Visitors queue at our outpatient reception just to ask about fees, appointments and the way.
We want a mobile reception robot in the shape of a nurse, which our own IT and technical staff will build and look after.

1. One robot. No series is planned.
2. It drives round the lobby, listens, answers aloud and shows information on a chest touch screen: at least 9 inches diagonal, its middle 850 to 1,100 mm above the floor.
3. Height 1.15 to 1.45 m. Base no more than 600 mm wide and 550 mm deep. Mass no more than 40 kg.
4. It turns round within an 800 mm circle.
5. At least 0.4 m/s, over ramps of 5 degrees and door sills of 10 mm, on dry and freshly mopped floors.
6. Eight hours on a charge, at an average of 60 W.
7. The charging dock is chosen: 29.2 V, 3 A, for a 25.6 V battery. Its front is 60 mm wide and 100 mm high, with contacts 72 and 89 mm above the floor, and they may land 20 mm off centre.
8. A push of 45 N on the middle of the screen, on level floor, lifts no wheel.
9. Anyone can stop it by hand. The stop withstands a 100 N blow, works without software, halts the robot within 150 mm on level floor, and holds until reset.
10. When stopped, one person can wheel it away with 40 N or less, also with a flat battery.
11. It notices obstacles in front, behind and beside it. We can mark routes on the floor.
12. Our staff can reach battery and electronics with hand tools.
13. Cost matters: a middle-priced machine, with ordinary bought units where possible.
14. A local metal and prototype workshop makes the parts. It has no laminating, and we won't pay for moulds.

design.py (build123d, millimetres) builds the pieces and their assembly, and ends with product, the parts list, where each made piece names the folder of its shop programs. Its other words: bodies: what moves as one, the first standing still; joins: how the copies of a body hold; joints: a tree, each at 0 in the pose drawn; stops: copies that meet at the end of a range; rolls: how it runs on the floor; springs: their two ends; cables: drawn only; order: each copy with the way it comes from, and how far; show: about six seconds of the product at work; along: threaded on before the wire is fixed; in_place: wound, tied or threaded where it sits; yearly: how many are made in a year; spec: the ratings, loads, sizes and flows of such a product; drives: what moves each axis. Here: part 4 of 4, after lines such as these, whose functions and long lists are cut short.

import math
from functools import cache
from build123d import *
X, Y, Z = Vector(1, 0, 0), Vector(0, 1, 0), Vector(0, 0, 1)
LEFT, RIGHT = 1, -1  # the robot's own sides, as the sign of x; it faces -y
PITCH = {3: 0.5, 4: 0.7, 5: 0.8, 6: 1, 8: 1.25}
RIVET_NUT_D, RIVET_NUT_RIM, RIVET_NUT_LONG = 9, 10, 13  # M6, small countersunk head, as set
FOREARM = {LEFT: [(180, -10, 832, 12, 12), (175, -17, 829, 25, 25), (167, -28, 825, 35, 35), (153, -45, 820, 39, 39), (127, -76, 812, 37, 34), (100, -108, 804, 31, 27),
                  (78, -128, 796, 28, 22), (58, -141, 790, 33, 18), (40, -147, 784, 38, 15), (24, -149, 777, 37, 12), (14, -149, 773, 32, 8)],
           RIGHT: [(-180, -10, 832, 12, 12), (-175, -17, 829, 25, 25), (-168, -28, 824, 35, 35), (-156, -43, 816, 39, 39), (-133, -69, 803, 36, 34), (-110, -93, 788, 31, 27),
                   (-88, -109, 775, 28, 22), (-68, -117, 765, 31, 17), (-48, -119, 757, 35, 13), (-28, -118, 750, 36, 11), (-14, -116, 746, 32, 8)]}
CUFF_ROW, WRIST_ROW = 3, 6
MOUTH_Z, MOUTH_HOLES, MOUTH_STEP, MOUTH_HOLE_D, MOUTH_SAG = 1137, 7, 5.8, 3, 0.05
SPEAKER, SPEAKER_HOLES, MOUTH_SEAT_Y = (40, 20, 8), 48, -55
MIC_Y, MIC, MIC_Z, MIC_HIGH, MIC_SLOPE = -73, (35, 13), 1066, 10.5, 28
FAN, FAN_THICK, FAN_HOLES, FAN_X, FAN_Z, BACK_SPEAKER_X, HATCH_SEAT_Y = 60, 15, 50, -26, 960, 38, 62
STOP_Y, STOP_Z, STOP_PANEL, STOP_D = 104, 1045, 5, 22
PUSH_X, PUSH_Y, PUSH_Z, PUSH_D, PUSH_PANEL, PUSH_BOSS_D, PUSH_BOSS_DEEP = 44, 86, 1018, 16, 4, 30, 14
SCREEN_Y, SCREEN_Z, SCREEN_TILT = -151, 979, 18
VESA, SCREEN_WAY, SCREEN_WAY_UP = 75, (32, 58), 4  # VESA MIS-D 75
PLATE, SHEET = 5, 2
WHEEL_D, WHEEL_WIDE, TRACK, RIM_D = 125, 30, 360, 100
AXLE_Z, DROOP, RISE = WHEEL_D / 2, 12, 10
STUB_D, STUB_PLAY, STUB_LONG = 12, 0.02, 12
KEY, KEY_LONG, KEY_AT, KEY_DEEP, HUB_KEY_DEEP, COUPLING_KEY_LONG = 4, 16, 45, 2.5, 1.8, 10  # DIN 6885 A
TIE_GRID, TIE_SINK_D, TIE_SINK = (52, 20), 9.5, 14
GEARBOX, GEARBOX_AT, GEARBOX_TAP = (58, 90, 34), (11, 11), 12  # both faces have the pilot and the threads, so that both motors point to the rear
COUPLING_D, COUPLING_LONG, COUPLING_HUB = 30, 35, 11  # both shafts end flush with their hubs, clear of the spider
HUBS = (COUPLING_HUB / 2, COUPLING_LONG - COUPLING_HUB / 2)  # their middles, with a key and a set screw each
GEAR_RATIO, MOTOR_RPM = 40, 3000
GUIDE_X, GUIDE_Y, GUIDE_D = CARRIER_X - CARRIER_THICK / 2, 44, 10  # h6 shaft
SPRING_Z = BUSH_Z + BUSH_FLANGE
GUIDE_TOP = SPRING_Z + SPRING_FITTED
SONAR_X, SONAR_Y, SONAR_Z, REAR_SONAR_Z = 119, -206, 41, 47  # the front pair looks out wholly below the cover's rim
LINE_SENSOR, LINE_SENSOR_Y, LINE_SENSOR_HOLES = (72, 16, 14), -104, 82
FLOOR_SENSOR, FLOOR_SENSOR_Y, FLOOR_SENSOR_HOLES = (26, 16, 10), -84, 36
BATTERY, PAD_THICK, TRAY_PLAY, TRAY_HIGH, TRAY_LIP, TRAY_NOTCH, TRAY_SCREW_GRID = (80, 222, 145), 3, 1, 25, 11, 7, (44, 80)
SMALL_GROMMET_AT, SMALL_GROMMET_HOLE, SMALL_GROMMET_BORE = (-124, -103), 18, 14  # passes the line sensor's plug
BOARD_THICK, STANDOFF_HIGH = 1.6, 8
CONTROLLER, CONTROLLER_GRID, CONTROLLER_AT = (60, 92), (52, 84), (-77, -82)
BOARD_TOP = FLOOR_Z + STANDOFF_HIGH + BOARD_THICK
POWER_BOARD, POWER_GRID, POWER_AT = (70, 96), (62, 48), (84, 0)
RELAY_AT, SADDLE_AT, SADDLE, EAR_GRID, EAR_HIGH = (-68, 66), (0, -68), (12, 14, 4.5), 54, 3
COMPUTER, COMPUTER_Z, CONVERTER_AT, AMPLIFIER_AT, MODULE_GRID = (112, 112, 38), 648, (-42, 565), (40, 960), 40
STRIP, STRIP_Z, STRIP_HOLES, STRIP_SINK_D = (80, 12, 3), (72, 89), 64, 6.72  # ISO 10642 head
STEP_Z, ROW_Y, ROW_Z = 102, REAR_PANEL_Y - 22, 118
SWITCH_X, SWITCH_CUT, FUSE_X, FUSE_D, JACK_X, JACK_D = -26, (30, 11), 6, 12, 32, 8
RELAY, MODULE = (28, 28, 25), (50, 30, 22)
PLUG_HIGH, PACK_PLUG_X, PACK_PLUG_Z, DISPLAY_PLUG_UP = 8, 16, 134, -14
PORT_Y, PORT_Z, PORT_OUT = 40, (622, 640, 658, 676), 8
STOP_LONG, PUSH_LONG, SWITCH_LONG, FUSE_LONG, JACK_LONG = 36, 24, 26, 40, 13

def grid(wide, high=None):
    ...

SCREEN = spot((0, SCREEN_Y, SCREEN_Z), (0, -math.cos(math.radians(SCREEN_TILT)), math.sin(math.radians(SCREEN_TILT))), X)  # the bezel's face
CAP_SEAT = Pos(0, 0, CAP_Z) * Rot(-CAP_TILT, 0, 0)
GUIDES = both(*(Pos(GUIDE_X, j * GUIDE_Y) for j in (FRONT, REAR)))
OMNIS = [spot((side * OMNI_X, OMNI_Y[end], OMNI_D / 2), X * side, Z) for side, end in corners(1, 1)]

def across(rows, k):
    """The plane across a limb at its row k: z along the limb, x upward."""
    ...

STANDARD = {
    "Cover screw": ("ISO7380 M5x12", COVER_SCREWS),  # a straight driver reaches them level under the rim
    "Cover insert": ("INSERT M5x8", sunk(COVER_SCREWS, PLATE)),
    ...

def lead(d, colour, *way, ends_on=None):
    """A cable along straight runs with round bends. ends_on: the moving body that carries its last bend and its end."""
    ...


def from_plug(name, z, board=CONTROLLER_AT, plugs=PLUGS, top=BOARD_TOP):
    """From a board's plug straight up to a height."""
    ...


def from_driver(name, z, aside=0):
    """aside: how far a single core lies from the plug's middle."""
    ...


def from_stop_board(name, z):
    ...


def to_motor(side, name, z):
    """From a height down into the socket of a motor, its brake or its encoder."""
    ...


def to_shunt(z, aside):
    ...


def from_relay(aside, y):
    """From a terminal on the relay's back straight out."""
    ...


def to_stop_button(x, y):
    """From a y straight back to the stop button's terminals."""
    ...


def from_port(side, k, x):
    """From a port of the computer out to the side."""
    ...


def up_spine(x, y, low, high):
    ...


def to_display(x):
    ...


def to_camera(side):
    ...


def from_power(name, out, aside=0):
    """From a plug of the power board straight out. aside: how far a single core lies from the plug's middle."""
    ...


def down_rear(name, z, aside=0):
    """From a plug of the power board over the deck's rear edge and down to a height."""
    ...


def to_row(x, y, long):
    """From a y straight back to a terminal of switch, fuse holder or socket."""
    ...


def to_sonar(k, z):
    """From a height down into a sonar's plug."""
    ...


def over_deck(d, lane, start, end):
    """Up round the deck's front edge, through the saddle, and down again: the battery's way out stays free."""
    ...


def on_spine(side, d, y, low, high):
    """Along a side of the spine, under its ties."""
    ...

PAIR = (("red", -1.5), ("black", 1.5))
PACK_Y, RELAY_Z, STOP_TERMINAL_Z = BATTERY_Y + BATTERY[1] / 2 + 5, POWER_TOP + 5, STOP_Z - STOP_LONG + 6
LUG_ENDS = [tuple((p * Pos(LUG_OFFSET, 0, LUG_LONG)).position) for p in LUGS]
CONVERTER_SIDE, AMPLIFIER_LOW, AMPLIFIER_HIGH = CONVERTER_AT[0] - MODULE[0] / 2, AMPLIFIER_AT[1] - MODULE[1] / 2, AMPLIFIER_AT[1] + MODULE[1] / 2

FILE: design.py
# Rails
#   25.6 V, 10 A at most: battery (own protection board and thermistor) > 15 A fuse in a 20 A holder > power board (XT60, 30 A) > main switch (20 A; Mega-Fit, 23 A), 2.5 mm2
#   25.6 V drive, 7 A at most: power board (fuse 10 A; XT30, 15 A) > relay's make contact > motor driver, 1.5 mm2 > each motor, 1 mm2
#     A motor takes 1.7 A at the rated torque and bears 3 A. The driver itself limits it to 3.5 A
#     While the relay is out, its break contact lays the driver's rail on the shunt regulator, which holds it to 18 V
#   25.6 V control, 0.6 A: power board (fuse 2 A) > controller board (fuse 1 A) > stop board > stop button > latch > both brakes, and the relay coils > the controller's transistor
#   5 V, 0.3 A: the controller's regulator > Nano, both encoders, five sonars, line sensor and floor sensor; the Nano drives the driver's logic inputs
#   12 V, 5 A (2.6 A from the battery): power board (fuse 5 A) > converter > computer 2.1 A, display 0.7 A, amplifier 0.6 A and, through its terminals, the fan
#   5 V USB: computer > both cameras, microphone and touch panel; data to the Nano
#   29.2 V, 3 A charge: strips or socket > a diode each on the power board > fuse 5 A > main fuse > battery, with the switch on or off. The strips are dead off the dock
#     The Nano reads the voltage on strips and socket, and backs onto the dock by the rear sonar. A live cord in the socket holds the relay out; the dock doesn't
# The stop button is a stop of category 0: its contact breaks the supply of the relay coils and of the brakes, so that the drives are cut and braked at once, whatever the Nano does
#   They stay so until the button is freed and the reset button pressed, as after switching on. The computer stays on
# The brakes are on whenever the relay is out. With the gears' friction they hold 93 N, and stop the robot from full speed within 80 mm, or 110 on a mopped floor
#   The release button frees them while it is held; a push of 25 N then wheels the robot away, and from 0.6 m/s on the shunt regulator holds it back, with 30 W at most
# Sonars watch front, rear and both flanks. Where they miss something, the tyres slip: the Nano stops when the encoders run 15 mm or 3 degrees ahead of the floor sensor and its gyro
# Cables with two or more cores are drawn as one, and the plugs on their ends are left out
CABLES = [
    # battery plus to the fuse and on to the power board, battery minus, and both leads of the switch
    lead(3.5, "red", (PACK_PLUG_X - 4, PACK_Y, PACK_PLUG_Z), (PACK_PLUG_X - 4, 146, PACK_PLUG_Z), *to_row(FUSE_X, 166, FUSE_LONG)),
    lead(3.5, "red", *down_rear("battery", 172, 3.6), (30, 150, 146), (18, 166, 98), (FUSE_X, 194, 98), (FUSE_X, 194, ROW_Z - 5)),
    lead(3.5, "black", *down_rear("battery", 160, -3.6), (44, 142, PACK_PLUG_Z), (PACK_PLUG_X + 4, 142, PACK_PLUG_Z), (PACK_PLUG_X + 4, PACK_Y, PACK_PLUG_Z)),
    *(lead(3.5, "red", *down_rear("switch", 182 - 3 * s, 2 * s), (40, 139 + 3 * s, 164 - s), (SWITCH_X - 5 * s, 139 + 3 * s, 156), *to_row(SWITCH_X - 5 * s, 172, SWITCH_LONG)) for s in (-1, 1)),
    # power board to the relay's make contact, its common to the driver and its break contact to the shunt regulator; minus to the driver, and on to the shunt regulator
    lead(3, "red", *from_power("drive", RELAY_AT[1] - POWER_BOARD[1] / 2, 2.5), (RELAY_AT[0] + RELAY[0] / 2, RELAY_AT[1], RELAY_Z)),
    lead(3, "red", *from_relay(5, 94), (-20, 94, 200), (128, 94, 200), (128, 130, 130), *from_driver("supply", 90, 5)[::-1]),
    lead(3, "red", *from_relay(-5, 99), (-30, 98, 196), (122, 98, 194), (118, 134, 140), *to_shunt(90, -4)),
    lead(3, "black", *from_power("drive", 5, -2.5), (54.5, 70, 206), (54.5, 104, 206), (54.5, 104, 160), (60, 112, 140), (112, 122, 128), *from_driver("supply", 90, -6)[::-1]),
    lead(3, "black", *from_driver("supply", 76, -2), *to_shunt(76, 4)),
    # driver to the motors
    lead(5, "black", *from_driver("left motor", 130), *to_motor(LEFT, "motor", 130), ends_on="left carrier"),
    lead(5, "black", *from_driver("right motor", 124), (60, 129, 124), (-66, 129, 124), *to_motor(RIGHT, "motor", 130), ends_on="right carrier"),
    # both charging strips and the socket to the power board
    lead(3, "red", *down_rear("strips", 165, -2), (38, 152, 138), (38, 168, STRIP_Z[1]), (LUG_ENDS[1][0], 196, STRIP_Z[1]), LUG_ENDS[1]),
    lead(3, "black", *down_rear("strips", 156, 2), (34, 154, 124), (32, 162, STRIP_Z[0]), (LUG_ENDS[0][0], 190, STRIP_Z[0]), LUG_ENDS[0]),
    lead(4, "grey", *down_rear("socket", 172), (42, 152, 154), *to_row(JACK_X, 172, JACK_LONG)),
    # controller board: supply with the charge signals, stop board, driver logic
    lead(4, "grey", *from_plug("supply", 130), (-64, -57, 170), (-64, -57, 222), (40, -58, 224), *from_power("control", 18)[::-1]),
    lead(4, "yellow", *from_plug("stop board", 120), (-72, -57, 165), (-72, -57, 234), *from_stop_board("controller", 234)[::-1]),
    lead(4, "grey", *from_plug("driver", 105), *over_deck(4, 5, (-50, -95), (50, -95)), (96, -30, 142), *from_driver("logic", 142)[::-1]),
    # stop board: relay coil, both brakes, and four cores to the stop button, of which two go on to the reset button and two to the release button
    lead(3, "grey", *from_stop_board("coil", 238), (-60, 10, 236), (RELAY_AT[0], 36, RELAY_Z + 4), (RELAY_AT[0], RELAY_AT[1] - RELAY[1] / 2, RELAY_Z + 4)),
    lead(3, "orange", *from_stop_board("left brake", 234), (30, 56, 234), (44, 106, 212), *to_motor(LEFT, "brake", 172), ends_on="left carrier"),
    lead(3, "orange", *from_stop_board("right brake", 232), (-100, 98, 222), (-96, 110, 160), *to_motor(RIGHT, "brake", 136), ends_on="right carrier"),
    lead(4, "yellow", *from_stop_board("buttons", 250), *on_spine(RIGHT, 4, 11, 275, 1006), (-80, 11, 1006), (-80, 22, 1042), *to_stop_button(0, 32)),
    *(lead(2, colour, *to_stop_button(s * (5 + u), 48 + u)[::-1], (s * (PUSH_X + 2 * u), 48 + u, PUSH_Z + u), (s * (PUSH_X + 2 * u), PUSH_Y - PUSH_LONG, PUSH_Z + u)) for s in (LEFT, RIGHT) for colour, u in PAIR),
    # controller board: encoders, sonars, line sensor and on to the floor sensor, USB
    lead(3, "blue", *from_plug("left encoder", 95), (-70, -104, 120), *over_deck(3, 1.3, (-49, -101), (49, -101))[:-1], (56, -101, 160), (103, -30, 126), (104, 70, 112), (104, 166, 112), (90, 166, 130),
         *to_motor(LEFT, "encoder", 130), ends_on="left carrier"),
    lead(3, "blue", *from_plug("right encoder", 80), (-62, -86, 125), (-52, 60, 140), (-52, 140, 140), *to_motor(RIGHT, "encoder", 130), ends_on="right carrier"),
    lead(3, "grey", *from_plug("left sonar", 80), (-72, -116, 108), *over_deck(3, -5.3, (-45, -111), (45, -111))[:-1], (50, -114, 175), (SONAR_X, -150, 125), *to_sonar(0, 90)),
    lead(3, "grey", *from_plug("right sonar", 75), *to_sonar(1, 78)),
    lead(3, "grey", *from_plug("rear sonar", 122), (-100, 160, 122), (-40, 166, 122), (-30, 180, 82), *to_sonar(2, 82)),
    lead(3, "grey", *from_plug("left flank", 66), (-70, -102, 72), (-47, -106, 84), *over_deck(3, -2, (-47, -106), (47, -106))[1:-1], (64, -106, 170), (140, -30, 165), (150, 120, 150), *to_sonar(3, 98)),
    lead(3, "grey", *from_plug("right flank", 150), (-140, -30, 165), (-150, 120, 150), *to_sonar(4, 98)),
    lead(3, "grey", *from_plug("line sensor", 64), (*SMALL_GROMMET_AT, 64), (*SMALL_GROMMET_AT, 14), (-80, -80, 19), (-26, -80, 19), (-26, LINE_SENSOR_Y + LINE_SENSOR[1] / 2, 19)),
    lead(3, "grey", (30, LINE_SENSOR_Y + LINE_SENSOR[1] / 2, 19), (30, FLOOR_SENSOR_Y, 19), (FLOOR_SENSOR[0] / 2, FLOOR_SENSOR_Y, 19)),
    lead(4, "black", (CONTROLLER_AT[0], CONTROLLER_AT[1] - CONTROLLER[1] / 2, BOARD_TOP + 5), (CONTROLLER_AT[0], -150, BOARD_TOP + 5), (CONTROLLER_AT[0], -150, 100), (-70, -67, 160), (-70, -67, 230),
         (-52, -46, 254), *on_spine(RIGHT, 4, 4, 295, 530), (-92, 4, 575), *from_port(RIGHT, 1, 96)[::-1]),
    # converter: in, and out to computer, display and amplifier
    lead(5, "grey", *from_power("converter", 26), *on_spine(LEFT, 5, -8, 280, 500), (30, 32, 522), (12, 32, CONVERTER_AT[1]), (CONVERTER_AT[0] + MODULE[0] / 2, 32, CONVERTER_AT[1])),
    lead(4, "black", (CONVERTER_SIDE, PORT_Y, 574), (-83, PORT_Y, 574), *from_port(RIGHT, 0, 83)[::-1]),
    lead(4, "black", (CONVERTER_SIDE, 28, 557), (-106, 28, 557), (-106, 10, 700), *on_spine(RIGHT, 4, -10, 780, 860), (-26, -30, 890), *to_display(-8)),
    lead(4, "black", (CONVERTER_SIDE, 36, 565), (-108, 36, 565), (-106, 25, 705), *on_spine(RIGHT, 4, 5, 785, 845), (-42, 6, 860), (-36, 31, 880), *up_spine(22, 31, 895, AMPLIFIER_LOW)),
    # computer: video, touch, sound, cameras, microphone
    lead(5, "black", *from_port(LEFT, 0, 108), (106, 10, 700), *on_spine(LEFT, 5, -4, 780, 865), (32, -28, 900), *to_display(8)),
    lead(4, "black", *from_port(LEFT, 1, 98), (96, 4, 705), *on_spine(LEFT, 4, -10, 770, 850), (22, -32, 880), *to_display(0)),
    lead(3, "green", *from_port(LEFT, 2, 88), (86, PORT_Y, 725), *on_spine(LEFT, 3, 10, 785, 850), *up_spine(56, 31, 900, AMPLIFIER_LOW)),
    lead(3, "black", *from_port(LEFT, 3, 80), (78, 32, 725), *on_spine(LEFT, 3, 3, 775, 1035), *to_camera(LEFT)),
    lead(3, "black", *from_port(RIGHT, 3, 80), (-78, 32, 725), *on_spine(RIGHT, 3, 0, 770, 1035), *to_camera(RIGHT)),
    lead(3, "black", *from_port(RIGHT, 2, 88), (-86, 30, 714), *on_spine(RIGHT, 3, -4.5, 775, 1036), (0, MIC_Y, 1040), (0, MIC_Y, MIC_Z)),
    # amplifier: two cores to each speaker and to the fan; those to the hatch hang in a loop, like the stop button's, so that it can be lifted off
    *(lead(2, colour, *up_spine(22 + s, 31, AMPLIFIER_HIGH, 1025), (s, 9, 1065), (s, 9, MOUTH_Z), (s, MOUTH_SEAT_Y + SPEAKER[2], MOUTH_Z)) for colour, s in PAIR),
    *(lead(2, colour, *up_spine(56, 38 + s, AMPLIFIER_HIGH, 1000), (9, 38 + s, 1000), (9, 38 + s, FAN_Z + s), (12, 57, FAN_Z + s), (BACK_SPEAKER_X - SPEAKER[1] / 2, 57, FAN_Z + s)) for colour, s in PAIR),
    *(lead(2, colour, *up_spine(32, 37 + s, AMPLIFIER_LOW, 924), (-48, 37 + s, 924), (-48, 36 + s, FAN_Z - s), (FAN_X, 36 + s, FAN_Z - s), (FAN_X, HATCH_SEAT_Y - FAN_THICK, FAN_Z - s)) for colour, s in PAIR),
]


# ---------------------------------------------------------------- the product
def copies(name, *numbers):
    """Copies by their numbers; all of a standard part if none is given."""
    return [f"{name}-{k}" for k in numbers or range(1, len(STANDARD[name][1]) + 1)]


def put(names, way=None, travel=40):
    step = {"put": [names] if isinstance(names, str) else names}
    return step if way is None else {**step, "from": [round(v, 4) for v in way], "travel": travel}


def drive_in(name, *numbers, travel=None):
    """Standard parts that go in along their own axis."""
    numbers, by_way = numbers or range(1, len(STANDARD[name][1]) + 1), {}
    for k in numbers:
        by_way.setdefault(tuple(round(v, 4) for v in Plane(STANDARD[name][1][k - 1]).z_dir), []).append(f"{name}-{k}")
    travel = travel or float(STANDARD[name][0].rpartition("x")[2]) + 2
    return [put(names, way, travel) for way, names in by_way.items()]


def group(name, *steps):
    return {"group": name, "steps": list(steps)}


def thread(d, start, end, male=False, pitch=None):
    return {"male": male, "d": d, "pitch": pitch or PITCH[d], "from": list(start), "to": list(end)}


def made(folder, material, finish):
    return {"folder": folder, "material": material, "finish": finish}


def bought(name, finish, grams, material="ABS", **more):
    return {"bought": name, "finish": finish, "grams": grams, "material": material, **more}


def of_drive(n, name, count=1):
    """The copies of a piece in drive n: 1 is the left, 2 the right."""
    return copies(name, *range((n - 1) * count + 1, n * count + 1))


def drive_steps(n):
    out, fours = X * (LEFT if n == 1 else RIGHT), range(4 * n - 3, 4 * n + 1)
    bearing = [[f"Bearing outer ring-{k}", f"Bearing inner ring-{k}"] for k in (2 * n - 1, 2 * n)]
    return [
        group(f"motor {n}", put([f"Gearmotor-{n}", f"Motor brake-{n}", f"Gearmotor shaft-{n}"]), put(f"Coupling key-{2 * n - 1}", Z), put(f"Coupling-{n}", out), *drive_in("Set screw", 2 * n - 1)),
        group(f"drive {n}", put(f"Carrier-{n}"), put(bearing[0], out), put([f"Bearing spacer-{n}", f"Axle spacer-{n}"], out), put(bearing[1], out),
              put(f"Retainer-{n}", out), *drive_in("Retainer screw", *fours), put(f"Axle-{n}", -out, 80), put(f"Coupling key-{2 * n}", Z), put(f"Motor mount-{n}", -out), put(f"@motor {n}", -out, 60),
              *drive_in("Tie screw", *fours), *drive_in("Set screw", 2 * n, travel=30), put(f"Hub spacer-{n}", out, 45), put(f"Key-{n}", Z), put(of_drive(n, "Guide bush", 2), Z, 55)),
        put(f"@drive {n}", Z, 130), *drive_in("Bush screw", *range(8 * n - 7, 8 * n + 1))]


def wheel_steps(n):
    out = X * (LEFT if n == 1 else RIGHT)
    return [put([f"Wheel centre-{n}", f"Tyre-{n}"], out, 70), put(f"Wheel washer-{n}", out), *drive_in("Wheel screw", n)]


def cover_steps(k):
    """Half of the base cover: 0 is the front, 1 the rear."""
    return [put(COVERS[2 * k]), put(copies("Seam dowel", 2 * k + 1, 2 * k + 2), -X), put(COVERS[2 * k + 1], -X), *drive_in("Cover insert", 2 * k + 1, 2 * k + 2)]


def arm_steps(side, name, screws):
    return [group(f"{name} arm", put(f"{name} arm-1"), *drive_in("Arm insert", *screws), put(f"{name} hand-1", across(FOREARM[side], WRIST_ROW).z_dir, 30))]


def omni_unit(k):
    return [f"Omni hub-{k}", *copies("Omni rollers", 2 * k - 1, 2 * k)]


WHITE, BLACK, STEEL, FRAME = "white paint", "black paint", "zinc steel", "black paint"
S235, FREE_CUTTING, ALUMINIUM = "mild steel S235", "free-cutting steel 11SMnPb30", "aluminium 6061-T6"
GEARMOTOR = f"DC motor 24 V 50 W with back-drivable right-angle hypoid gearbox {GEAR_RATIO}:1, spring-applied brake 0.06 N m (released by 24 V 4 W) and Hall encoder"
OMNI_WHEEL, DRIVE_WHEEL = "double-row omni wheel 100 x 40 with ball bearings, 30 kg", "drive wheel 125 x 30, non-marking polyurethane, bore 12 with keyway"
LINE_UNIT, STOP_UNIT, FUSE_UNIT = "infrared line sensor 5 V, I2C, with red lamp", "emergency stop button 22 mm, latching, 1 NC 24 V 3 A", "panel fuse holder 20 A with slow 15 A fuse 6.3 x 32"
SIDES = ((1, "left", LEFT), (2, "right", RIGHT))
OMNI_NAMES = ["front left omni", "front right omni", "rear left omni", "rear right omni"]
COVERS = ["Front left cover-1", "Front right cover-1", "Rear left cover-1", "Rear right cover-1"]
FACING = Plane(SCREEN).z_dir
WHEEL_SPEED = MOTOR_RPM / GEAR_RATIO * 6  # degrees a second: 0.49 m/s
SPIN_90 = 90 * TRACK / WHEEL_D  # each wheel's turn for a quarter turn of the body
INSERTS = {"Cover insert": COVERS, "Seam insert": COVERS[:2], "Panel insert": 2 * ["Rear panel-1"], "Post insert": 4 * ["Hip shell-1"] + 4 * ["Torso-1"], "Hatch insert": 4 * ["Hip shell-1"] + 4 * ["Torso-1"],
           "Arm insert": 2 * ["Left arm-1"] + 2 * ["Right arm-1"], "Bezel insert": 4 * ["Screen box-1"], "Neck insert": 4 * ["Torso-1"], "Cap insert": 2 * ["Cap-1"]}

product = {
    "name": "Hospital reception robot",
    "yearly": 1,
    "pieces": {
        **{name: made(name.lower().replace(" ", "_"), "PA12", WHITE) for name in (
            "Front left cover", "Front right cover", "Rear left cover", "Rear right cover", "Hip shell", "Hip hatch", "Torso", "Torso hatch", "Left arm", "Right arm", "Left hand", "Right hand",
            "Neck", "Face", "Cap", "Screen box", "Left sonar holder", "Right sonar holder", "Rear panel")},
        "Column": made("column", "PA12", "#1553b8 paint"),
        "Head shell": made("head_shell", "PA12", BLACK),
        "Ear cap": made("ear_cap", "PA12", BLACK),
        "Eye bezel": made("eye_bezel", "PA12", BLACK),
        "Bezel": made("bezel", "acrylic", "white plastic"),
        "Display gasket": made("display_gasket", "foam", "black foam"),
        "Chassis": made("chassis", S235, FRAME),
        "Deck": made("deck", S235, STEEL),
        "Spine foot": made("spine_foot", S235, "grey paint"),
        "Spine": made("spine", S235, "grey paint"),
        "Bay plate": made("bay_plate", S235, STEEL),
        "Shoulder plate": made("shoulder_plate", S235, STEEL),
        "Screen bracket": made("screen_bracket", S235, STEEL),
        "Battery tray": made("battery_tray", S235, STEEL),
        "Battery pad": made("battery_pad", "rubber EPDM", "black rubber"),
        "Pillar": made("pillar", FREE_CUTTING, STEEL),
        "Omni block": made("omni_block", ALUMINIUM, "aluminium"),
        "Charge strip": made("charge_strip", "brass C260", "nickel"),
        "Controller board": made("controller_board", "FR4", "green plastic"),
        "Power board": made("power_board", "FR4", "green plastic"),
        "Stop board": made("stop_board", "FR4", "green plastic"),
        "Carrier": made("carrier", ALUMINIUM, "aluminium"),
        "Axle": made("axle", "steel C45", "blackened steel"),
        "Bearing spacer": made("bearing_spacer", ALUMINIUM, "aluminium"),
        "Axle spacer": made("axle_spacer", FREE_CUTTING, "blackened steel"),
        "Hub spacer": made("hub_spacer", FREE_CUTTING, "blackened steel"),
        "Motor mount": made("motor_mount", ALUMINIUM, "aluminium"),
        "Wheel washer": made("wheel_washer", FREE_CUTTING, STEEL),
        "Retainer": made("retainer", S235, STEEL),
        "Guide rod": made("guide_rod", "hardened shaft steel", "steel"),
        "Spring cap": made("spring_cap", ALUMINIUM, "aluminium"),
        "Spring": made("spring", "spring steel", "blackened steel"),
        "Bump ring": made("bump_ring", "rubber EPDM", "black rubber"),
        "Gearmotor": bought(GEARMOTOR, "steel", 1175, "aluminium A380",
                            threads=[thread(5, (*p, z), (*p, z + way * GEARBOX_TAP)) for z, way in ((0, -1), (-GEARBOX[2], 1)) for p in grid(*reversed(TIE_GRID))]),
        "Motor brake": bought(GEARMOTOR, "black paint", 200, "steel C45"),
        "Gearmotor shaft": bought(GEARMOTOR, "steel", 50, "steel C45"),
        "Coupling": bought("jaw coupling 30 x 35, keyed bores 12 and 12, 12.5 N m", "aluminium", 48, ALUMINIUM,
                           threads=[thread(4, (COUPLING_D / 2, 0, z), (STUB_D / 2 + HUB_KEY_DEEP, 0, z)) for z in HUBS]),
        "Coupling key": bought("parallel key DIN 6885 A 4x4x10", "steel", 1.2, "steel C45"),
        "Guide bush": bought("linear ball bushing LMK10LUU, 10 x 19 x 55, square flange, sealed and greased", "steel", 90, "bearing steel 100Cr6"),
        "Bearing outer ring": {"bought": "BEARING 6001"},
        "Bearing inner ring": {"bought": "BEARING 6001"},
        "Key": bought("parallel key DIN 6885 A 4x4x16", "steel", 2, "steel C45"),
        "Wheel centre": bought(DRIVE_WHEEL, "aluminium", 310, "aluminium A380"),
        "Tyre": bought(DRIVE_WHEEL, "grey rubber", 150, "TPU"),
        "Omni sleeve": bought(OMNI_WHEEL, "steel", 25, "steel C45"),
        "Omni hub": bought(OMNI_WHEEL, "#1fa3b8 plastic", 150, "PA6"),
        "Omni rollers": bought(OMNI_WHEEL, "#8c8c88 rubber", 55, "TPU"),
        "Battery": bought("LiFePO4 battery 25.6 V 20 Ah with protection board and thermistor, one port for load and charge", "#2f6fd0 plastic", 5200),
        "Battery strap": bought("webbing strap 25 mm with cam buckle", "dark grey fabric", 40, "fabric"),
        "Standoff": bought("hexagon standoff M3 x 8, male and female", "brass", 1.2, "brass C360", threads=[thread(3, (0, 0, 0), (0, 0, -PLATE), True), thread(3, (0, 0, STANDOFF_HIGH), (0, 0, 2))]),
        "Motor driver": bought("motor driver module, two channels, 24 V 10 A, with current limit (set to 3.5 A) and current output", "red plastic", 90, "FR4"),
        "Sonar": bought("ultrasonic sensor HC-SR04 5 V, range 4 m", "dark grey plastic", 9, "FR4"),
        "Line sensor": bought(LINE_UNIT, "black plastic", 20),
        "Line sensor lamp": bought(LINE_UNIT, "red plastic", 1),
        "Floor sensor": bought("optical floor-motion sensor with gyro and accelerometer, 5 V, I2C, for 10 to 27 mm over the floor", "black plastic", 8),
        "Shunt regulator": bought("shunt regulator, set to 18 V, 5 A, with 50 W resistor in an aluminium case", "aluminium", 90, "aluminium A380"),
        "Main switch": bought("rocker switch 30 V DC 20 A, snap-in", "black plastic", 10, "PA6"),
        "Fuse holder": bought(FUSE_UNIT, "black plastic", 14, "bakelite", threads=[thread(FUSE_D, (0, 0, 0), (0, 0, -11), True, 1)]),
        "Fuse holder nut": bought("panel nut M12x1", "steel", 2, "brass C360", threads=[thread(FUSE_D, (0, 0, 0), (0, 0, 3), pitch=1)]),
        "Charge socket": {"bought": "JACK 5.5x2.1"},
        "Grommet": bought("grommet for a hole of 26, bore 20", "black rubber", 3, "rubber EPDM"),
        "Small grommet": bought("grommet for a hole of 18, bore 14", "black rubber", 1, "rubber EPDM"),
        "Cable saddle": bought("cable saddle for two M4 screws", "white plastic", 2, "PA6"),
        "Cable tie": bought("cable tie, a nylon strap 4.8 x 200", "black plastic", 1.3, "PA6"),
        "Cable lug": bought("ring terminal M3, bent, for 1 mm2", "steel", 1, "copper"),
        "Rivet nut": bought("rivet nut M6, knurled, small countersunk head", STEEL, 3.5, "cold-heading steel C10C", threads=[thread(6, (0, 0, -5), (0, 0, -RIVET_NUT_LONG))]),
        "Relay": bought("relay, coil 24 V 70 mA, changeover contact 30 A", "black plastic", 40, "PA6"),
        "Computer": bought("mini computer 12 V 25 W with Wi-Fi", "dark grey plastic", 600, threads=[thread(4, (*p, 0), (*p, 6)) for p in grid(VESA)]),
        "Converter": bought("DC converter 24 V to 12 V 5 A, short-circuit proof", "aluminium", 110, "aluminium A380"),
        "Amplifier": bought("audio amplifier module 12 V 2 x 3 W", "black plastic", 50),
        "Fan": bought("fan 60 x 15, 12 V 1 W", "black plastic", 35),
        "Speaker": bought("speaker 40 x 20, 4 ohm 3 W", "black plastic", 15),
        "Microphone": bought("USB microphone 5 V with oval grille", "black plastic", 8),
        "Camera": bought("USB camera module 5 V, 1280 x 720", "black plastic", 8, "FR4"),
        "Display": bought("touch display 10.8 inch, 12 V 8 W, HDMI and USB", "#6478aa plastic", 620, "glass"),
        "Stop button": bought(STOP_UNIT, "red plastic", 45, "PA6", threads=[thread(STOP_D, (0, 0, 0), (0, 0, -16), True, 1)]),
        "Stop button nut": bought("panel nut M22x1", "black plastic", 3, "PA6", threads=[thread(STOP_D, (0, 0, 0), (0, 0, 4), pitch=1)]),
        **{name: bought("push button 16 mm, flush, momentary, 1 NO 24 V 3 A", finish, 10, "PA6", threads=[thread(PUSH_D, (0, 0, 0), (0, 0, -14), True, 1)])
           for name, finish in (("Reset button", "blue plastic"), ("Release button", "black plastic"))},
        "Push button nut": bought("panel nut M16x1", "black plastic", 1, "PA6", threads=[thread(PUSH_D, (0, 0, 0), (0, 0, 3), pitch=1)]),
        "Scarf": bought("scarf, a band of woven cotton with fringes", "#2c4a94 fabric", 120, "fabric"),
        **{name: {"bought": kind} for name, (kind, _) in STANDARD.items()},
        **{name: {"bought": STANDARD[name][0], "finish": finish} for name, finish in (("Bezel screw", "stainless steel"), ("Strip screw", "brass"), ("Strip nut", "brass"), ("Lug nut", "brass"))},
    },
    "bodies": {
        "body": ["Chassis-1"],
        **{f"{side} carrier": [c for name, count in (("Carrier", 1), ("Guide bush", 2), ("Bush screw", 8), ("Bearing outer ring", 2), ("Bearing spacer", 1), ("Retainer", 1), ("Retainer screw", 4),
                                                     ("Motor mount", 1), ("Tie screw", 4), ("Gearmotor", 1), ("Motor brake", 1)) for c in of_drive(n, name, count)] for n, side, _ in SIDES},
        **{f"{side} wheel": [c for name, count in (("Axle", 1), ("Bearing inner ring", 2), ("Axle spacer", 1), ("Hub spacer", 1), ("Key", 1), ("Wheel centre", 1), ("Tyre", 1), ("Wheel washer", 1),
                                                   ("Wheel screw", 1), ("Coupling", 1), ("Coupling key", 2), ("Set screw", 2), ("Gearmotor shaft", 1)) for c in of_drive(n, name, count)] for n, side, _ in SIDES},
        **{name: omni_unit(k) for k, name in enumerate(OMNI_NAMES, 1)},
    },

    "joins": [
        ["Spine-1", "Spine foot-1", "weld"],  # MIG fillet all round
        *([f"{name}-{k}", host, "press"] for name, hosts in INSERTS.items() for k, host in enumerate(hosts, 1)),  # knurled, and melted in with an iron
        *([COVERS[a], COVERS[b], "glue"] for a, b in ((0, 1), (2, 3))),  # epoxy on the flanges of the middle seam
        *([f"Seam dowel-{k}", COVERS[2 + (k > 6)], "glue"] for k in range(5, 9)),  # they slide in the front half
        *([f"Rivet nut-{k}", "Spine-1", "crimp"] for k in range(1, 7)),
        *([f"Cable tie-{k}", "Spine-1", "tie"] for k in (1, 2, 3)),
        *([f"Bump ring-{k}", "Chassis-1", "glue"] for k in range(1, 5)),
        *([f"Bump ring-{k + 4}", f"Spring cap-{k}", "glue"] for k in range(1, 5)),
        *([f"Battery strap-{k}", "Battery-1", "tie"] for k in (1, 2)),
        *([f"{piece}-{k}", host, "glue"] for piece, host in (("Ear cap", "Head shell-1"), ("Eye bezel", "Face-1")) for k in (1, 2)),
        ["Battery pad-1", "Battery tray-1", "glue"], ["Display gasket-1", "Screen box-1", "glue"],
        *([f"Sonar-{k}", host, "glue"] for k, host in enumerate(("Left sonar holder-1", "Right sonar holder-1", "Rear panel-1", *COVERS[2:]), 1)),
        ["Column-1", "Hip shell-1", "glue"], ["Left hand-1", "Left arm-1", "glue"], ["Right hand-1", "Right arm-1", "glue"], ["Face-1", "Head shell-1", "glue"], ["Microphone-1", "Torso-1", "glue"],
        ["Main switch-1", "Rear panel-1", "snap"], ["Grommet-1", "Deck-1", "snap"], ["Small grommet-1", "Chassis-1", "snap"], ["Scarf-1", "Torso-1", "tie"],
    ],
    # A suspension goes below 0 only over a hollow in the floor. Neck and arms have no joints
    "joints": [
        *({"name": f"{side} suspension", "type": "slide", "on": "body", "moves": f"{side} carrier", "at": [s * GUIDE_X, GUIDE_Y, AXLE_Z], "axis": [0, 0, 1], "range": [-DROOP, RISE]} for _, side, s in SIDES),
        *({"name": f"{side} wheel", "type": "hinge", "on": f"{side} carrier", "moves": f"{side} wheel", "at": [s * TRACK / 2, 0, AXLE_Z], "axis": [1, 0, 0]} for _, side, s in SIDES),
        *({"name": name, "type": "hinge", "on": "body", "moves": name, "at": list(place.position), "axis": [1, 0, 0]} for name, place in zip(OMNI_NAMES, OMNIS)),
    ],
    "stops": [{"joint": f"{side} suspension", "at": at, "between": [f"Guide bush-{2 * n}", f"Bump ring-{2 * n + k}"]} for n, side, _ in SIDES for at, k in ((-DROOP, 0), (RISE, 4))],
    "springs": [{"copy": f"Spring-{k}", "from": [f"{SIDES[(k - 1) // 2][1]} carrier", list((g * Pos(0, 0, SPRING_Z)).position)], "to": ["body", list((g * Pos(0, 0, GUIDE_TOP)).position)]} for k, g in enumerate(GUIDES, 1)],
    # 0.053 N m an ampere at the motor, through the gears at 72% efficiency: 5.3 N m at the driver's limit. Rolling, speeding up at 0.3 m/s2 and a slope of 5 degrees together ask 1.6 N m
    "drives": [{"joint": f"{side} wheel", "by": [f"Gearmotor-{n}", f"Gearmotor shaft-{n}"], "rated": 2.5, "peak": 5, "speed": WHEEL_SPEED, "brake": True} for n, side, _ in SIDES],
    # The omni wheels' rollers spin on their pins when the robot turns, and are given no joints
    "rolls": {"along": [0, -1, 0], "wheels": [*([f"{side} wheel", f"Tyre-{n}"] for n, side, _ in SIDES), *([name, *omni_unit(k)[1:]] for k, name in enumerate(OMNI_NAMES, 1))]},
    "cables": CABLES,
    # Boards, drives and battery are reached by sliding off the two halves of the base cover, so these go on last, round the standing figure; the flank sonars' leads unplug
    "order": [
        # all that is screwed from below comes first, so that the chassis is turned over once
        put("Chassis-1"), put("Small grommet-1", Z), put(copies("Omni block", 1, 2, 3, 4), Z), *drive_in("Block screw"),
        put(copies("Guide rod", 1, 2, 3, 4), Z), put(copies("Guide washer"), -Z), *drive_in("Guide screw"), put(copies("Pillar", 1, 2, 3, 4), Z), *drive_in("Pillar screw"),
        *(step for k, name in ((1, "Left"), (2, "Right")) for step in (group(f"sonar {k}", put(f"{name} sonar holder-1"), put(f"Sonar-{k}", Y)), put(f"@sonar {k}", -Y, 60))), *drive_in("Holder screw"),
        put(["Line sensor-1", "Line sensor lamp-1"], -Z), put("Floor sensor-1", -Z), *drive_in("Sensor screw"),
        group("rear panel", put("Rear panel-1"), *drive_in("Panel insert"), put(copies("Charge strip", 1, 2), Y), *drive_in("Strip screw"), put(copies("Strip nut"), -Y, 70),
              put(copies("Cable lug", 1, 2), -Y, 70), put(copies("Lug nut"), -Y, 70), put("Sonar-3", -Y, 70), put(["Main switch-1", "Fuse holder-1", "Charge socket-1"], Y, 70),
              put(["Fuse holder nut-1", "Socket nut-1"], -Y, 50)),
        put("@rear panel", Y, 80), *drive_in("Panel screw"),
        *(put([f"Omni sleeve-{k}", *omni_unit(k)], Plane(place).z_dir, 90) for k, place in enumerate(OMNIS, 1)), *drive_in("Omni screw"), *drive_in("Omni nut", travel=20),
        put(copies("Bump ring", 1, 2, 3, 4), Z, 115), *drive_steps(1), *drive_steps(2), put(copies("Spring", 1, 2, 3, 4), Z),
        *(step for k in range(1, 5) for step in (group(f"spring cap {k}", put(f"Spring cap-{k}"), put(f"Bump ring-{k + 4}", -Z)), put(f"@spring cap {k}", Z))), *drive_in("Spring screw"),
        *wheel_steps(1), *wheel_steps(2), put("Battery tray-1", Z, 100), *drive_in("Tray screw"), put("Battery pad-1", Z, 100),
        put(copies("Standoff", *range(1, 9)), Z), put(["Controller board-1", "Motor driver-1"], Z, 170), *drive_in("Board screw", *range(1, 9)), put("Shunt regulator-1", Z), *drive_in("Shunt screw"),
        group("spine", put("Spine foot-1"), put("Spine-1", Z), put(copies("Rivet nut", 1, 2, 3, 4), Y), put(copies("Rivet nut", 5, 6), -Y)),
        group("deck", put("Deck-1"), put("@spine", Z), *drive_in("Foot screw"), put(copies("Foot nut"), Z), put("Grommet-1", Z), put(["Relay-1", "Cable saddle-1"], Z), *drive_in("Ear screw"),
              put(copies("Standoff", *range(9, 17)), Z), put(["Power board-1", "Stop board-1"], Z), *drive_in("Board screw", *range(9, 17))),
        put("@deck", Z), *drive_in("Deck screw"), {"put": copies("Cable tie", 1, 2), "in_place": "tied"},
        group("computer bay", put("Bay plate-1"), put(["Computer-1", "Converter-1"], Y), *drive_in("Computer screw"), *drive_in("Module screw", 1, 2), *drive_in("Module nut", 1, 2, travel=10)),
        group("hips", put("Hip shell-1"), *drive_in("Post insert", 1, 2, 3, 4, travel=90), *drive_in("Hatch insert", 1, 2, 3, 4), put("Column-1", -Z),
              put("@computer bay", Y, 100), *drive_in("Post screw", 1, 2, 3, 4)),
        put("@hips", Z, 760), put(copies("Spine washer", 1, 2), Y), *drive_in("Spine screw", 1, 2), {"put": ["Cable tie-3"], "in_place": "tied"},
        *arm_steps(LEFT, "Left", (1, 2)), *arm_steps(RIGHT, "Right", (3, 4)),
        group("torso", put("Torso-1"), *drive_in("Post insert", 5, 6, 7, 8, travel=80), *drive_in("Hatch insert", 5, 6, 7, 8), *drive_in("Neck insert"), put("Microphone-1", Z),
              put("@Right arm", -X, 220), *drive_in("Arm screw", 3, 4, travel=60), put("@Left arm", X, 220), *drive_in("Arm screw", 1, 2, travel=60)),
        put("@torso", Z, 340),
        group("shoulder plate", put("Shoulder plate-1"), put("Amplifier-1", Y), *drive_in("Module screw", 3, 4), *drive_in("Module nut", 3, 4, travel=10)),
        put("@shoulder plate", Y, 90), put(copies("Spine washer", 3, 4), Y, 15), *drive_in("Spine screw", 3, 4), *drive_in("Post screw", 5, 6, 7, 8),
        put("Screen bracket-1", -Y, 140), *drive_in("Bracket screw"),
        group("screen box", put("Screen box-1"), *drive_in("Bezel insert"), put("Display gasket-1", FACING)),
        put("@screen box", FACING), *drive_in("Box screw"), put("Display-1", FACING), put("Bezel-1", FACING), *drive_in("Bezel screw"),
        group("face", put("Face-1"), put(copies("Eye bezel", 1, 2), -Y), put([*copies("Camera", 1, 2), "Speaker-1"], Y), *drive_in("Camera screw"), *drive_in("Speaker screw", 1, 2), *drive_in("Head dowel")),
        group("head", put("Head shell-1"), put("Ear cap-1", X), put("Ear cap-2", -X), put("@face", -Y, 60)),
        put("Neck-1", Z), put("@head", Z), put(copies("Neck washer"), Z, 15), *drive_in("Neck screw"),
        group("cap", put("Cap-1"), *drive_in("Cap insert")), put("@cap", Plane(CAP_SEAT).z_dir), *drive_in("Cap screw"),
        group("torso hatch", put("Torso hatch-1"), put(["Fan-1", "Speaker-2"], -Y), *drive_in("Fan screw"), *drive_in("Speaker screw", 3, 4), put("Stop button-1", Z),
              {"put": ["Stop button nut-1"], "path": [[0, 0, STOP_PANEL - STOP_LONG - 2], [0, -80, 0]]}, put(["Reset button-1", "Release button-1"], Y), put(copies("Push button nut", 1, 2), -Y)),
        put("@torso hatch", Y, 60), put("Hip hatch-1", Y, 60), *drive_in("Hatch screw"),
        {"put": ["Battery-1"], "path": [[0, 0, TRAY_LIP - SHEET - PAD_THICK + 1], [0, -320, 0]]}, {"put": copies("Battery strap", 1, 2), "in_place": "tied"},
        group("front cover", *cover_steps(0), *drive_in("Seam insert")), group("rear cover", *cover_steps(1), put(copies("Seam dowel", 5, 6, 7, 8), -Y), put("Sonar-4", -X), put("Sonar-5", X)),
        put("@front cover", -Y, 250), put("@rear cover", Y, 300), *drive_in("Seam screw", travel=80), *drive_in("Cover screw"),
        {"put": ["Scarf-1"], "in_place": "tied"},
    ],
    "show": [
        {"move": {"roll": 600}, "seconds": 2},
        {"light": True, "seconds": 0.8},
        {"move": {"left wheel": -SPIN_90, "right wheel": SPIN_90}, "seconds": 1.5},
        {"move": {"left wheel": 0, "right wheel": 0}, "seconds": 1.5},
        {"move": {"roll": 0}, "seconds": 2},
    ],
    "spec": {"size": [542, 527, 1300], "grams": 35000, "volts": 25.6, "watts": 60, "run_hours": 8,
             "loads": [{"on": "Display-1", "newtons": 45, "way": [0, 1, 0], "at": [0, SCREEN_Y, SCREEN_Z]},
                       {"on": "Stop button-1", "newtons": 100, "way": [0, 0, -1], "at": [0, STOP_Y, STOP_Z]}]},
}
